**Background**

Car workshops need a ball joint separator: a hand tool that presses the tapered stud of a steering or suspension joint out of its eye. Mechanics often want to refit the joint, so its rubber boot must survive. The work is done beside the brake, with little room and with road dirt and salt about. This is a mid-priced trade tool, used several times a week for years. We expect to sell 20,000 a year.

**Goals**

- Take eyes 30 to 38 mm in diameter, studs up to 18 mm thick where they enter the eye, and stud ends up to M16.
- Take joints that measure 35 to 50 mm from the boot side of the eye to the stud's end. At every height, leave at least 4 mm of pressing travel after first contact.
- Press with 20 kN, at no more than 25 N m on an ordinary 19 mm open spanner, with the tool greased.
- Hold the load when the spanner is taken off.
- Take no lasting bend at 20 kN.

**Constraints**

- With the boot pushed back, the room under the eye is 4 mm beside the stud, growing to 8 mm at the eye's rim.
- The tool may be at most 115 mm long and 65 mm wide at any setting, without the spanner.
- It may weigh at most 0.9 kg, as it is often held overhead with one hand.
- It must still turn freely after wet, salty jobs, with no more care than oil and grease.
- Cost matters, but a tool that bends or slips will not sell. Processes and suppliers are open.

The designer's answer:

**What the joint asks**

The stud must be pushed at its end while the eye is held from the boot side. I size for 24.5 kN, about 1.2 times the brief's 20 kN. Positions below run from the post's axis, with the fork at the front.

**Getting 20 kN from a short spanner**

1. **A lever, not a screw straight onto the stud.** A hammered wedge would need no screw, but it tears boots. A C-frame with an M14 x 1.5 screw over the stud is simple. At a friction of 0.15 its torque is F x (0.24 + 1.13 + 0.15 mm) for pitch, thread and tip, so 20 kN takes 30 N m. That is over the limit, and the spanner would sit above the stud. I put the screw at the other end of a rocking arm.

2. **Lever arms of 30 and 45.5 mm.** The stud stands 30 mm from the pin, or 32 mm in the largest eye. At 20 kN the screw then gives 20 x 32 / 45.5 = 14.1 kN, which takes 21 N m. A 39 mm tail would just reach 25 N m, with nothing left for the tip's sideways drag. At 24.5 kN the screw carries 17.2 kN and the pivot 41.7 kN.

3. **A single-start fine thread.** Its lead angle is 2.1 degrees, against a friction angle of 6 or more, so the load stays on.

**Covering 35 to 50 mm**

4. **A threaded post sets the opening.** With a fixed pivot, the nose would have to travel 19 mm, from 50 down to 31. At a 30 mm radius that means rocking about 18 degrees each way, and the screw's tip would need a very long seat. Instead the jaw spins on an M14 x 1.5 post, 1.5 mm a turn. At the highest setting the nose moves from 58.7 to 46.6 mm above the ledge. Twelve turns down, it closes to about 29 mm. A post that ended flush with the jaw could be set too high: each turn would cost 1.5 mm of its 13.3 mm of engaged thread, and too few turns can strip under load. So the post runs on below the jaw, and a 3 mm stop pin through its end meets the sole 0.3 mm past the highest setting.

5. **The window limits the rocking.** The post's 19 mm eye meets the ends of the arm's 20.6 mm window at 13.1 degrees tipped back and 9.7 closed. The tip is still on its seat at both ends.

**A thin fork that still carries the eye**

6. **Slot and ledge.** The slot is 20 mm wide for the 18 mm stud. The recess is 42.5 mm wide with an R2 foot, so its floor is flat over 42.5 - 2 x 2 = 38.5 mm. A 38.5 mm recess would seat a 38 mm eye only if its edge were rounded by about 2 mm. A 30 mm eye still has 5 mm of ledge on each side. Its load acts about 8.75 mm inside the recess's wall, which is 88 mm long. Spread evenly, 24.5 kN bends the 5 mm ledge there with 24,500 x 8.75 / 88 / (5² / 6) = 585 MPa. The ledge is 3 mm thick at the slot and slopes to 5 mm under the prongs, to suit the boot.

7. **Ribs on top.** Eye and screw push the jaw's ends down while the post pulls its middle up, so the top is in tension. Two ribs, about 18 mm high at the post, stand there. Between them the web is 15 mm thick, for the post's thread.

**A screw that leans as it pushes**

8. **A crowned tip in a hollow seat.** The screw tilts with the arm. On a flat seat, contact on the R25 crown would shift 25 x sin 13.1° = 5.7 mm, off the 8 mm tip. An R50 hollow along the jaw keeps contact within 3 mm of the centre. The ribs beside it stop the jaw from swinging.

9. **The hexagon sits between the tails.** It is one piece with the screw, so a spanner works from the side.

**The pivot, where the loads add up**

10. **Post.** The eye is 19 mm round with flats 13 mm apart. Beside its 8.7 mm bore 113 mm² remains, so the mean stress is 41,700 / 113 = 369 MPa. The cross pin also keeps the post from turning while the jaw is spun.

11. **Pin.** It is 8.51 mm thick and works in double shear: 41,700 / (2 x 56.9) = 366 MPa. It is pressed into both cheeks and runs free in the post.

12. **Arm.** It is 24.3 mm deep at the pin. The bending moment is 24.5 kN x 32 mm = 784 N m, and the two cheeks see about 700 MPa at the underside. The pockets are in the top, the compression side.

13. **One steel, 42CrMo4, for all six pieces.** The forgings are hardened to 45 HRC, post and screw to 44, both pins to 48. At 45 HRC the yield strength is about 1,300 MPa.

**Making 20,000 a year**

- **Jaw and arm:** drop forged, as the volume pays for dies and the stresses leave little room for casting pores. This asks for flat partings, drafted flanks and round ribs. Only the jaw's recess, seat, slot and thread, and the arm's thread and pin bore, are cut. The arm's window is forged and pierced.
- **Zinc:** 8 µm on both forgings, baked afterwards. Their threads are tapped 6G, so that the coat brings them to 6H. In the pin bore it raises the interference from 0.010 to 0.026 mm.
- **Post and pressure screw:** cold headed from wire, with threads rolled on a 12.95 mm shank, then hardened, blackened and oiled. The post's eye is trimmed to its flats, and both its eye and its lower end are cross drilled.
- **Pins:** both cropped and pointed, hardened, ground centreless, blackened and oiled.
- **Bought parts:** none; only wire, billet, oil and grease.

**Assembly**

1. Screw the post into the jaw from the ribbed side, its cross hole square to the fork, and press the stop pin through its lower end.
2. Run the pressure screw up into the arm from below; its hexagon cannot pass the hole.
3. Lower the arm over the post's head and line up the holes.
4. Press the pin in flush from the countersunk side, and check that the arm rocks freely.
5. Grease the screw's thread and tip, wind it onto its seat, and proof load samples.

**Check against the brief**

- **Eyes, studs and stud ends:** met. The recess is flat over 38.5 mm, so a 38 mm eye sits down even with a sharp edge. An M16 end fits on the nose in front of its step.
- **Heights of 35 to 50 mm with 4 mm of travel:** met as drawn, but not yet shown for forged arms. The worst case is a joint just under 36 mm. Eleven turns down, the nose opens only to 35.8 mm, so such a joint needs ten turns; there the nose closes to 31.6 mm, which leaves about 4.2 mm. Each 0.1 mm that the forged window's end stands too far in costs about 0.4 mm of that, so the window must be made longer or its ends milled.
- **20 kN at 25 N m:** to be tested. The calculated 21 N m leaves out the tip's sideways drag and the pin's friction, which must be added before release.
- **Load held without the spanner:** met, by the thread angles.
- **No lasting bend at 20 kN:** to be tested. Mean stresses are low, but I estimate peaks at 24.5 kN of 1,240 MPa beside the post's bore, against a yield of 1,250, and 1,300 in the pin, against 1,400. The tip will bed into its seat a little on the first hard pull.
- **Years of use:** not shown. Fatigue of the post and pin must be worked out once they are resized, and wear of the threads and tip tested.
- **Room under the eye:** met, with 3 mm at the slot against 4, and 6.5 mm from 16 mm off its axis, where a 38 mm eye on an 18 mm stud leaves 4 + 4 x 7 / 10 = 6.8 mm. Whether boots survive is to be tested.
- **Length and width:** met. The length is about 107 mm at most, with the arm closed and the hexagon standing out behind; the width is 57 mm.
- **Mass:** met, at 0.80 kg.
- **Free turning after salt:** to be tested.
- **Cost:** not costed; dies and pieces must be priced before the dies are ordered.

**Trade-offs, and what must change**

- The strong lever makes overloading easy. At a friction of 0.10, 25 N m gives 25 / 1.09 = 22.9 kN in the screw and about 35 kN on the stud. The pivot would then carry 57.7 kN, and the peak in the post would be 1,240 x 57.7 / 41.7 = 1,720 MPa, past yield. So the tool can bend within its own torque limit, and the need for one that does not is missed. Before release, post and pin must be resized for 35 kN, and the arm's window with them, as it is only 20.6 - 19 = 1.6 mm longer than the post's eye. The other pieces, the nose's travel and the mass must then be checked again. The arm's die raises the limit, "25 N m", in the pocket on the nose, and proof tests must cover this case.
- Grease is required, not optional.
- The wide recess leaves only 32 - 21.25 - 7 = 3.75 mm of web in front of the post's thread. Before the dies are cut, milled samples must show that this web and the prongs hold.
- To carry its stop pin, the post stands 5.5 mm below the jaw at the highest setting, and up to 23.5 mm at low ones. Its side is only 23 to 25 mm from the stud's axis, so it may meet a wide joint's housing. This stays open: the buyer must be asked for the housings' sizes, and the post moved back if they reach it.
- The arm's tail has only 2 to 3 mm of wall at the sides of its thread, which the proof tests must also cover.
- The model does not have the stronger pivot yet: its post, pin and arm's window are sized for 24.5 kN. Nor does its arm have the raised "25 N m" yet, which must be drawn before the die is cut.

design.py (build123d, millimetres) builds the pieces and their assembly, and ends with product, the parts list, where each made piece names the folder of its shop programs. Its other words: bodies: what moves as one, the first standing still; joins: how the copies of a body hold; joints: a tree, each at 0 in the pose drawn; after: joints that move first; lifted: off the floor for this move; stops: copies that meet at the end of a range; followers: pushed along until they touch; order: each copy with the way it comes from, and how far; show: about six seconds of the product at work; yearly: how many are made in a year; spec: the ratings, loads, sizes and flows of such a product.

FILE: design.py
"""Lever ball joint separator: a forked jaw and a rocking arm on a threaded post, closed by a pressure screw."""
from math import cos, radians, sin, sqrt, tan

from build123d import *


THREAD, PITCH = 14, 1.5  # ISO 965 M14 x 1.5: 6g on post and pressure screw; the forgings are tapped 6G, which is 6H once plated
BLANK, RUN_OUT = 12.95, 2.5  # the shank before it is rolled, at the pitch diameter of 6g, and what stays plain at a shoulder
COUNTERSINK = 15
EDGE = 1.2  # radius of the forgings' edges

# Jaw: origin on its underside, on the post's axis; the fork points to -x
FLANK = [(-36.5, 28.7), (14, 20.3), (58.5, 11)]  # x, y: an arc, on the parting line
CREST = [(-31, 17.6), (10, 18.2), (60, 14)]  # x, z: an arc along the top of the ribs
JAW_PARTING, JAW_DRAFT, JAW_LOWER_DRAFT = 6, 9, 5
JAW_CORNER_R, SHOULDER_R, RIB_R, RIB_INNER_R = 3.5, 9, 2, 1
CHANNEL = [(-40, 19), (36, 7.5), (62, 5.8)]  # x, y: between the ribs, at the top of the web
CHANNEL_DRAFT, CHANNEL_BEND_R, CHANNEL_R, FLOOR_R = 10, 80, 2, 2.5
WEB_TOP = 15
SEAT_X = 30
SEAT_LOW, SEAT_R = 9, 50  # milled hollow along x, so that it stays square to the screw as the arm rocks
SEAT_WIDTH, SEAT_CORNER_R = 13, 3
FORGED_SEAT, FORGED_RAMP = 11.5, 5
FORK_X, FORK_WIDTH, FORK_R, FORK_BOTTOM, FORK_TOP = -42.5, 53.5, 7, 1.5, 7
FOOT_X, FOOT_TOP, FOOT_R = (-37, -34), 9.5, 4  # the prongs sweep up into the ribs
STUD_X = -30
SLOT, FORGED_SLOT, SLOT_MOUTH_R = 20, 17.5, 6  # the 20 mm fork for the ball joints of cars
MOUTH_X = FORK_X - 0.5  # where the milled rounds at the slot's mouth run out
BOWL, BOWL_FLOOR, BOWL_DRAFT, BOWL_SPREAD = 35.5, 8, 20, 6
RECESS, RECESS_X, RECESS_R, LEDGE_TOP = 42.5, -32, 2, 6.5  # milled for a steering arm's eye of up to 38 mm, which sits inside the round foot
RELIEF_DEPTH, RELIEF_ANGLE = 3.5, 60  # room for the joint's boot under the ledge
SOLE_POCKET, SOLE_DEPTH, SOLE_CORNER_R = [(14.5, 12.5), (35, 8.5)], 5.5, 4  # lightens the web from below

# Arm: origin on the pin's axis
NOSE_X, TAIL_X, SCREW_X = -43.5, 57.5, 45.5
NOSE_WIDTH, BELLY_WIDTH, TAIL_WIDTH = 18.5, 31, 16.5
ARM_CORNER_R, BELLY_R, CREASE_R = 2, 80, 6
ARM_PARTING, ARM_DRAFT = 2.5, 4
FLASH_HEIGHT, FLASH_PROUD, FLASH_DRAFT = 3, 0.15, 3.2  # the band that trimming leaves
ARM_TOP, ARM_BOTTOM = 13, -11.3
NOSE_TOP, NOSE_FACE, TAIL_TOP, TAIL_BOTTOM = 6, -1.5, 6.4, -7.6
TOP_X, TAIL_FLAT_X = (-29.5, 21.5), 43.5
STEP_X, STEP_R, RAMP_X = (-21.5, -20.5), 1.5, (20, 37.5)
WINDOW_LENGTH, WINDOW_SIDE, WINDOW_WIDTH, WINDOW_R, WINDOW_DRAFT = 20.6, 16, 13.6, 1, 13  # forged and pierced, at its waist
WINDOW_X = 0.2  # behind the pin, so that the arm tips back further than it closes
POCKETS = [([(-42, 4.2), (-19.5, 4.6)], 9), ([(19.5, 5.8), (47, 5.2)], 7)]  # x, y of the floor's corners, and its z
POCKET_DRAFT, POCKET_CORNER_R, POCKET_R, RIM_R = 12, 1.5, 1, 0.8
PIN_BORE = 8.5
BORE_MOUTH_Y = 14  # where the countersink ends that leads the pin in from the far side

# Post: origin on the pin's axis
HEAD, HEAD_TOP, HEAD_FLAT, HEAD_CHAMFER = 16, 12, 12.5, 2.2
EYE, EYE_FLATS, EYE_TOP, EYE_BOTTOM, NECK_Z = 19, 13, 1, -8, -13.5  # the head swells to an eye with two flats round the pin
POST_END, POST_CHAMFER = -65.3, 1.2  # as it stands, its end is 5.5 below the jaw's sole
STOP_Z, STOP_BORE = -61.6, 3  # for the stop pin, which then lies 0.3 below the sole
POST_BORE = 8.7  # runs free on the pin

# Pressure screw: origin at its tip
SCREW_LENGTH, END_FLAT, END_CHAMFER = 64, 11, 2.4
HEX, HEX_HEIGHT = 19, 11.5  # takes a 19 mm open spanner, DIN 475
HEX_LOWER_FACE, HEX_UPPER_FACE, HEX_CHAMFER = 18.5, 20.5, 30
TIP, TIP_LENGTH, ROOT_R = 8, 12, 0.8
DOME_R, DOME_EDGE_R = 25, 0.4  # a shallow crown, which runs greased in the seat's hollow
HEX_TOP = TIP_LENGTH + HEX_HEIGHT

# Pin
PIN, PIN_LENGTH = PIN_BORE + 0.01, 29  # the zinc in the bore makes it 0.026 tight, within H7/s6
PIN_LEAD, PIN_LEAD_ANGLE = 1, 15

# Stop pin
STOP_PIN, STOP_LENGTH, STOP_LEAD = STOP_BORE + 0.01, 20, 0.3  # reaches past the countersink of the jaw's thread

# As it stands, on the post's end: the arm is rocked back until the screw's tip rests on its seat
JAW_Z, PIN_Z, ROCK, HEX_TURN = 5.5, -POST_END, 1, 25
ARM_PLACE = Location((0, 0, PIN_Z), (0, ROCK, 0))
HOLLOW = (ARM_PLACE.inverse() * Pos(SCREW_X, 0, JAW_Z + SEAT_LOW + SEAT_R)).position  # the seat's centre, seen from the arm
TIP_DROP = DOME_R - HOLLOW.Z + sqrt((SEAT_R - DOME_R) ** 2 - (HOLLOW.X - SCREW_X) ** 2)
SCREW_PLACE = ARM_PLACE * Location((SCREW_X, 0, -TIP_DROP), (0, 0, HEX_TURN))
SCREW_AXIS = Vector(sin(radians(ROCK)), 0, cos(radians(ROCK)))
CLEAR = 30  # a cut that reaches so far is clear of the piece


def both_sides(half):
    """The corners of a plan, from those of its +y half."""
    return [(x, -y) for x, y in half] + half[::-1]


def drafted(plan, level, start, end, angle):
    """A plan that is true at that level, extruded from start up to end; a positive angle narrows it upward."""
    with BuildPart(mode=Mode.PRIVATE) as prism:
        with BuildSketch(Plane.XY.offset(start)):
            add(plan)
        extrude(amount=end - start)
        draft(prism.faces().filter_by(lambda f: abs(f.normal_at().Z) < 0.01), Plane.XY.offset(level), angle)
    return prism.part


def u_shape(width, x=STUD_X, spread=0):
    """A U about x, open to the front; its sides spread by that angle."""
    touch = Vector(width / 2, 0).rotate(Axis.Z, 90 - spread) + (x, 0)
    mouth = touch + Vector(-CLEAR, 0).rotate(Axis.Z, -spread)
    with BuildSketch(mode=Mode.PRIVATE) as u:
        with BuildLine():
            Polyline(touch, mouth, (mouth.X, -mouth.Y), (touch.X, -touch.Y))
            ThreePointArc((touch.X, -touch.Y), (x + width / 2, 0), touch)
        make_face()
    return u.sketch


def tapped_hole(x, bottom, top):
    """The room of a threaded hole that is countersunk at both ends."""
    r, sink, past = THREAD / 2, (COUNTERSINK - THREAD) / 2, 2
    with BuildPart(mode=Mode.PRIVATE) as hole:
        with BuildSketch(Plane.XZ):
            Polygon((0, bottom - past), (r + sink + past, bottom - past), (r, bottom + sink), (r, top - sink), (r + sink + past, top + past), (0, top + past), align=None)
        revolve()
    return hole.part.moved(Pos(x, 0, 0))


def pocket(corners, floor, corner_r, floor_r):
    """The room of a forged pocket that opens upward."""
    with BuildSketch() as plan:
        Polygon(*both_sides(corners), align=None)
        fillet(plan.vertices(), corner_r)
    with BuildPart() as room:
        add(drafted(plan.sketch, floor, floor, CLEAR, -POCKET_DRAFT))
        fillet(room.edges().group_by(Axis.Z)[0], floor_r)
    return room.part


def jaw_channel():
    """The room between the ribs, over the web and the seat."""
    with BuildSketch() as plan:
        Polygon(*both_sides(CHANNEL), align=None)
        fillet(plan.vertices().group_by(Axis.X)[1], CHANNEL_BEND_R)
    front, brow, rear = CHANNEL[0][0] - CLEAR, SEAT_X + FORGED_RAMP, CHANNEL[-1][0] + CLEAR
    with BuildPart() as channel:
        add(drafted(plan.sketch, WEB_TOP, JAW_PARTING, CLEAR, -CHANNEL_DRAFT))
        with BuildSketch(Plane.XZ) as floor:
            Polygon((front, 0), (rear, 0), (rear, FORGED_SEAT), (brow + FORGED_RAMP, FORGED_SEAT), (brow, WEB_TOP), (front, WEB_TOP), align=None)
            fillet(floor.vertices().filter_by_position(Axis.X, brow, brow + FORGED_RAMP), FLOOR_R)
        extrude(amount=CLEAR, both=True, mode=Mode.SUBTRACT)
        fillet(channel.edges(Select.NEW).filter_by(lambda e: abs(e.center().Y) > 1), CHANNEL_R)
    return channel.part


def jaw_fork():
    """The two flat prongs."""
    with BuildSketch() as plan:
        Polygon(*both_sides([(FORK_X, FORK_WIDTH / 2), (STUD_X, FORK_WIDTH / 2), (RECESS_X + RECESS / 2, SLOT / 2)]), align=None)
        fillet(plan.vertices().group_by(Axis.X)[0], FORK_R)
        add(u_shape(FORGED_SLOT), mode=Mode.SUBTRACT)
        fillet(plan.vertices().group_by(Axis.X)[0].filter_by(lambda v: abs(v.Y) < SLOT / 2), SLOT_MOUTH_R)
    with BuildPart() as fork:
        add(drafted(plan.sketch, JAW_PARTING, JAW_PARTING, FOOT_TOP + 1, JAW_DRAFT))
        add(drafted(plan.sketch, JAW_PARTING, FORK_BOTTOM, JAW_PARTING, -JAW_DRAFT))
        fillet(fork.edges().group_by(Axis.Z)[0], RIB_R)
        with BuildSketch(Plane.XZ) as above:
            Polygon((FORK_X - 1, FORK_TOP), (FOOT_X[0], FORK_TOP), (FOOT_X[1], FOOT_TOP), (0, FOOT_TOP), (0, CLEAR), (FORK_X - 1, CLEAR), align=None)
            fillet(above.vertices().filter_by(lambda v: v.X in FOOT_X), FOOT_R)
        extrude(amount=CLEAR, both=True, mode=Mode.SUBTRACT)
        fillet(fork.edges(Select.NEW), RIM_R)
    return fork.part


def jaw_forging():
    """The jaw as it leaves the trimming die."""
    channel, fork = jaw_channel(), jaw_fork()
    sole = pocket(SOLE_POCKET, -SOLE_DEPTH, SOLE_CORNER_R, FLOOR_R).mirror(Plane.XY)
    with BuildSketch() as plan:
        with BuildLine():
            mirror(ThreePointArc(*FLANK), Plane.XZ)
            for x, y in (FLANK[0], FLANK[-1]):
                Line((x, -y), (x, y))
        make_face()
        fillet(plan.vertices(), JAW_CORNER_R)
    with BuildPart() as bowl:
        add(drafted(u_shape(BOWL, RECESS_X, BOWL_SPREAD), BOWL_FLOOR, BOWL_FLOOR, CLEAR, -BOWL_DRAFT))
        fillet(bowl.edges().group_by(Axis.Z)[0].filter_by_position(Axis.X, 2 * FORK_X - STUD_X, 0), FLOOR_R)
    with BuildPart() as jaw:
        # upper die: flanks, shoulders and crest, then channel and bowl
        add(drafted(plan.sketch, JAW_PARTING, JAW_PARTING, CREST[1][1] + 2, JAW_DRAFT))
        with BuildSketch(Plane.XZ) as above:
            with BuildLine():
                foot = (FLANK[0][0] - 0.3, JAW_PARTING)
                ThreePointArc(*CREST)
                Polyline(CREST[-1], (CREST[-1][0], CLEAR), (foot[0], CLEAR), foot, CREST[0])
            make_face()
            fillet(above.vertices().sort_by_distance(CREST[0])[0], SHOULDER_R)
        extrude(amount=CLEAR, both=True, mode=Mode.SUBTRACT)
        fillet(jaw.edges(Select.NEW), RIB_R)
        for room in (channel, bowl.part):
            add(room, mode=Mode.SUBTRACT)
            fillet(jaw.edges(Select.NEW), RIB_INNER_R)
        # lower die: flanks, pocket, prongs and the relief round the slot
        add(drafted(plan.sketch, JAW_PARTING, 0, JAW_PARTING, -JAW_LOWER_DRAFT))
        add(sole, mode=Mode.SUBTRACT)
        fillet(jaw.edges().group_by(Axis.Z)[0], EDGE)
        add(drafted(u_shape(FORGED_SLOT + 0.5), 0, 0, WEB_TOP, -JAW_LOWER_DRAFT), mode=Mode.SUBTRACT)
        add(fork)
        add(drafted(u_shape(SLOT), RELIEF_DEPTH, -1, RELIEF_DEPTH, RELIEF_ANGLE), mode=Mode.SUBTRACT)
    return jaw.part


def make_jaw():
    forging = jaw_forging()
    with BuildPart() as recess:
        with BuildSketch(Plane.XY.offset(LEDGE_TOP)):
            add(u_shape(RECESS, RECESS_X))
        extrude(amount=CLEAR)
        fillet(recess.edges().group_by(Axis.Z)[0], RECESS_R)
    with BuildPart() as seat:
        with BuildSketch(Plane.XZ):
            with Locations((SCREW_X, SEAT_LOW + SEAT_R)):
                Circle(SEAT_R)
            with Locations((SEAT_X, 0)):
                Rectangle(2 * (SCREW_X - SEAT_X) + SEAT_CORNER_R, CLEAR, align=Align.MIN, mode=Mode.INTERSECT)
        extrude(amount=SEAT_WIDTH / 2, both=True)
        fillet(seat.edges() - seat.edges().group_by(Axis.Z)[-1], SEAT_CORNER_R)
    with BuildSketch() as slot:
        add(u_shape(SLOT))
        with Locations((MOUTH_X, 0)):
            Rectangle(CLEAR, FORK_WIDTH, align=(Align.MAX, Align.CENTER))
        fillet(slot.vertices().sort_by_distance((MOUTH_X, 0))[:2], SLOT_MOUTH_R)
    with BuildPart() as jaw:
        add(forging)
        add([recess.part, seat.part], mode=Mode.SUBTRACT)
        extrude(slot.sketch, amount=CLEAR, both=True, mode=Mode.SUBTRACT)
        add(tapped_hole(0, 0, WEB_TOP), mode=Mode.SUBTRACT)
    return jaw.part


def arm_forging():
    """The arm as it leaves the trimming die."""
    pockets = [pocket(*p, POCKET_CORNER_R, POCKET_R) for p in POCKETS]
    with BuildSketch() as plan:
        Polygon(*both_sides([(NOSE_X, NOSE_WIDTH / 2), (0, BELLY_WIDTH / 2), (TAIL_X, TAIL_WIDTH / 2)]), align=None)
        fillet(plan.vertices().group_by(Axis.X)[1], BELLY_R)
        fillet(plan.vertices().group_by(Axis.X)[0] + plan.vertices().group_by(Axis.X)[-1], ARM_CORNER_R)
    with BuildSketch() as flash:
        offset(plan.sketch, FLASH_PROUD)
    with BuildSketch() as window:
        with BuildLine():
            x, y = WINDOW_SIDE / 2, WINDOW_WIDTH / 2
            mirror(ThreePointArc((x, -y), (WINDOW_LENGTH / 2, 0), (x, y)), Plane.YZ)
            mirror(Line((-x, y), (x, y)), Plane.XZ)
        make_face()
        fillet(window.vertices(), WINDOW_R)

    def from_parting(sketch, reach, upper, lower):
        return drafted(sketch, ARM_PARTING, ARM_PARTING, ARM_PARTING + reach, upper) + drafted(sketch, ARM_PARTING, ARM_PARTING - reach, ARM_PARTING, -lower)

    depth = ARM_PARTING - ARM_BOTTOM + 1
    with BuildPart() as arm:
        add(from_parting(plan.sketch, depth, ARM_DRAFT, ARM_DRAFT))
        with BuildSketch(Plane.XZ) as side:
            nose, tail = NOSE_X - 1, TAIL_X + 1
            Polygon((nose, NOSE_FACE), (STEP_X[0], NOSE_FACE), (STEP_X[1], ARM_BOTTOM), (RAMP_X[0], ARM_BOTTOM), (RAMP_X[1], TAIL_BOTTOM), (tail, TAIL_BOTTOM),
                    (tail, TAIL_TOP), (TAIL_FLAT_X, TAIL_TOP), (TOP_X[1], ARM_TOP), (TOP_X[0], ARM_TOP), (nose, NOSE_TOP), align=None)
            fillet(side.vertices().filter_by(lambda v: v.X in STEP_X), STEP_R)
            fillet(side.vertices().filter_by(lambda v: v.X in (*TOP_X, *RAMP_X, TAIL_FLAT_X)), CREASE_R)
        extrude(amount=CLEAR, both=True, mode=Mode.INTERSECT)
        fillet(arm.edges(Select.NEW), EDGE)
        for room in pockets:
            add(room, mode=Mode.SUBTRACT)
            fillet(arm.edges(Select.NEW), RIM_R)
        add(from_parting(flash.sketch, FLASH_HEIGHT / 2, FLASH_DRAFT, FLASH_DRAFT))
        add(from_parting(Pos(WINDOW_X, 0) * window.sketch, depth, -WINDOW_DRAFT, -ARM_DRAFT), mode=Mode.SUBTRACT)
        fillet(arm.edges(Select.NEW), RIM_R)
    return arm.part


def make_arm():
    forging = arm_forging()
    with BuildPart() as arm:
        add(forging)
        add(tapped_hole(SCREW_X, TAIL_BOTTOM, TAIL_TOP), mode=Mode.SUBTRACT)
        with Locations(Location((0, BORE_MOUTH_Y + 1, 0), (-90, 0, 0))):
            CounterSinkHole(PIN_BORE / 2, PIN_BORE / 2 + 1, counter_sink_angle=90)
    return arm.part


def make_post():
    with BuildPart() as post:
        with BuildSketch(Plane.XZ):
            Polygon((0, POST_END), (THREAD / 2 - POST_CHAMFER, POST_END), (THREAD / 2, POST_END + POST_CHAMFER),
                    (THREAD / 2, NECK_Z - RUN_OUT), (BLANK / 2, NECK_Z - RUN_OUT), (BLANK / 2, NECK_Z), (EYE / 2, EYE_BOTTOM),
                    (EYE / 2, EYE_TOP), (HEAD / 2, HEAD_TOP - HEAD_CHAMFER), (HEAD_FLAT / 2, HEAD_TOP), (0, HEAD_TOP), align=None)
        revolve()
        with BuildSketch(Plane.XY.offset(NECK_Z)):
            Rectangle(CLEAR, CLEAR)
            Rectangle(CLEAR, EYE_FLATS, mode=Mode.SUBTRACT)
        extrude(amount=CLEAR, mode=Mode.SUBTRACT)
        with Locations(Plane.XZ):
            Hole(POST_BORE / 2)
        with Locations(Location((0, 0, STOP_Z), (90, 0, 0))):
            Hole(STOP_BORE / 2)
    return post.part


def make_pressure_screw():
    corner, slope = HEX / sqrt(3), tan(radians(HEX_CHAMFER))
    with BuildPart() as screw:
        with BuildSketch(Plane.XZ) as profile:
            with BuildLine():
                dome = RadiusArc((0, 0), (TIP / 2, DOME_R - sqrt(DOME_R**2 - TIP**2 / 4)), -DOME_R)
                Polyline(dome @ 1, (TIP / 2, TIP_LENGTH), (HEX_LOWER_FACE / 2, TIP_LENGTH), (corner + 1, TIP_LENGTH + (corner + 1 - HEX_LOWER_FACE / 2) * slope),
                         (corner + 1, HEX_TOP - (corner + 1 - HEX_UPPER_FACE / 2) * slope), (HEX_UPPER_FACE / 2, HEX_TOP), (BLANK / 2, HEX_TOP),
                         (BLANK / 2, HEX_TOP + RUN_OUT), (THREAD / 2, HEX_TOP + RUN_OUT), (THREAD / 2, SCREW_LENGTH - END_CHAMFER),
                         (END_FLAT / 2, SCREW_LENGTH), (0, SCREW_LENGTH), (0, 0))
            make_face()
            for point, radius in ((dome @ 1, DOME_EDGE_R), ((TIP / 2, TIP_LENGTH), ROOT_R), ((BLANK / 2, HEX_TOP), ROOT_R)):
                fillet(profile.vertices().sort_by_distance(point)[0], radius)
        revolve()
        with BuildSketch():
            RegularPolygon(HEX / 2, 6, major_radius=False)
        extrude(amount=SCREW_LENGTH, mode=Mode.INTERSECT)
    return screw.part


def make_pin():
    with BuildPart() as pin:
        Cylinder(PIN / 2, PIN_LENGTH)
        chamfer(pin.edges().filter_by(GeomType.CIRCLE), PIN_LEAD, angle=PIN_LEAD_ANGLE, reference=pin.faces().filter_by(GeomType.CYLINDER)[0])
    return pin.part


def make_stop_pin():
    with BuildPart() as stop_pin:
        Cylinder(STOP_PIN / 2, STOP_LENGTH)
        chamfer(stop_pin.edges().filter_by(GeomType.CIRCLE), STOP_LEAD)
    return stop_pin.part


if __name__ == "__main__":
    assembly = Compound(children=[
        Location((0, 0, JAW_Z)) * make_jaw(),  # Jaw-1
        Location((0, 0, PIN_Z)) * make_post(),  # Post-1
        ARM_PLACE * make_arm(),  # Arm-1
        Location((0, 0, PIN_Z), (90, 0, 0)) * make_pin(),  # Pin-1
        SCREW_PLACE * make_pressure_screw(),  # Pressure screw-1
        Location((0, 0, PIN_Z + STOP_Z), (90, 0, 0)) * make_stop_pin(),  # Stop pin-1
    ])

STEEL = "alloy steel 42CrMo4"
TURN = 360
ROCK_STOPS = (-9.7, 13.1)  # the window's ends meet the post's eye, with the screw's tip still on its seat
PRESS_STOP = -5.6 * TURN  # the screw has closed the arm onto that stop, and its end is about flush with the tail
OPENING_STOP = (JAW_Z - PIN_Z - STOP_Z - STOP_PIN / 2) / PITCH * TURN  # the stop pin meets the jaw's sole
RATING = 24500
SPANNER = 25  # N m at most, with thread and tip greased; it gives the rating at a friction of 0.15


def thread(male, start, end, x=0):
    return [{"male": male, "d": THREAD, "pitch": PITCH, "from": [x, 0, start], "to": [x, 0, end]}]


product = {
    "name": "Ball joint separator",
    "yearly": 20000,
    "pieces": {
        "Jaw": {"folder": "jaw", "material": STEEL, "finish": "zinc steel", "threads": thread(False, 0, WEB_TOP)},
        "Arm": {"folder": "arm", "material": STEEL, "finish": "zinc steel", "threads": thread(False, TAIL_BOTTOM, TAIL_TOP, SCREW_X)},
        "Post": {"folder": "post", "material": STEEL, "finish": "blackened steel", "threads": thread(True, POST_END, NECK_Z - RUN_OUT)},
        "Pin": {"folder": "pin", "material": STEEL, "finish": "blackened steel"},
        "Stop pin": {"folder": "stop_pin", "material": STEEL, "finish": "blackened steel"},
        "Pressure screw": {"folder": "pressure_screw", "material": STEEL, "finish": "blackened steel", "threads": thread(True, HEX_TOP + RUN_OUT, SCREW_LENGTH)},
    },
    "bodies": {"jaw": ["Jaw-1"], "post": ["Post-1", "Stop pin-1"], "arm": ["Arm-1", "Pin-1"], "screw": ["Pressure screw-1"]},
    "joins": [["Pin-1", "Arm-1", "press"], ["Stop pin-1", "Post-1", "press"]],

    "joints": [
        # As drawn the post is at its highest working setting, with all the jaw's thread engaged: the opening is 52 mm with the arm square, 58.7 tipped back.
        # It is the jaw that is spun, in whole turns, while a hand lifts the arm's tail until the screw's tip clears the ribs
        {"name": "opening", "type": "screw", "on": "jaw", "moves": "post", "at": [0, 0, JAW_Z], "axis": [0, 0, 1], "pitch": PITCH,
         "range": [-12 * TURN, OPENING_STOP], "after": {"press": 11 * TURN}, "lifted": True},
        {"name": "rock", "type": "hinge", "on": "post", "moves": "arm", "at": [0, 0, PIN_Z], "axis": [0, 1, 0], "range": [stop - ROCK for stop in ROCK_STOPS]},
        # From the arm's stop to the run-out of the thread; only with the jaw taken off can the screw be wound out
        {"name": "press", "type": "screw", "on": "arm", "moves": "screw", "at": list(SCREW_PLACE.position), "axis": list(SCREW_AXIS), "pitch": PITCH,
         "range": [PRESS_STOP, 11 * TURN]},
    ],
    "stops": [*({"joint": "rock", "at": stop - ROCK, "between": ["Arm-1", "Post-1"]} for stop in ROCK_STOPS),
              {"joint": "opening", "at": OPENING_STOP, "between": ["Stop pin-1", "Jaw-1"]}],
    "followers": [{"joint": "rock", "between": ["Pressure screw-1", "Jaw-1"], "toward": 1}],  # the tail's weight, and in use the stud, keeps the tip on its seat
    "order": [
        {"put": ["Jaw-1"]},
        {"put": ["Post-1"], "from": [0, 0, 1], "travel": 30},
        {"put": ["Stop pin-1"], "from": [0, 1, 0], "travel": 25},
        {"group": "lever", "steps": [{"put": ["Arm-1"]}, {"put": ["Pressure screw-1"], "from": list(-SCREW_AXIS), "travel": 30}]},
        {"put": ["@lever"], "from": [0, 0, 1], "travel": 40},
        {"put": ["Pin-1"], "from": [0, 1, 0], "travel": 35},
    ],
    "spec": {
        "size": [100, None, None], "grams": 800,
        "loads": [{"on": "Arm-1", "newtons": RATING, "way": [0, 0, 1], "at": [STUD_X, 0, PIN_Z + NOSE_FACE]},
                  *({"on": "Jaw-1", "newtons": RATING / 2, "way": [0, 0, -1], "at": [STUD_X, side * (SLOT / 2 + 3), JAW_Z + LEDGE_TOP]} for side in (-1, 1)),
                  {"joint": "press", "newton_metres": SPANNER}],
    },
    "show": [{"move": {"press": 6 * TURN}, "seconds": 1.5}, {"move": {"press": -5 * TURN}, "seconds": 3}, {"move": {"press": 0}, "seconds": 1.5}],
}
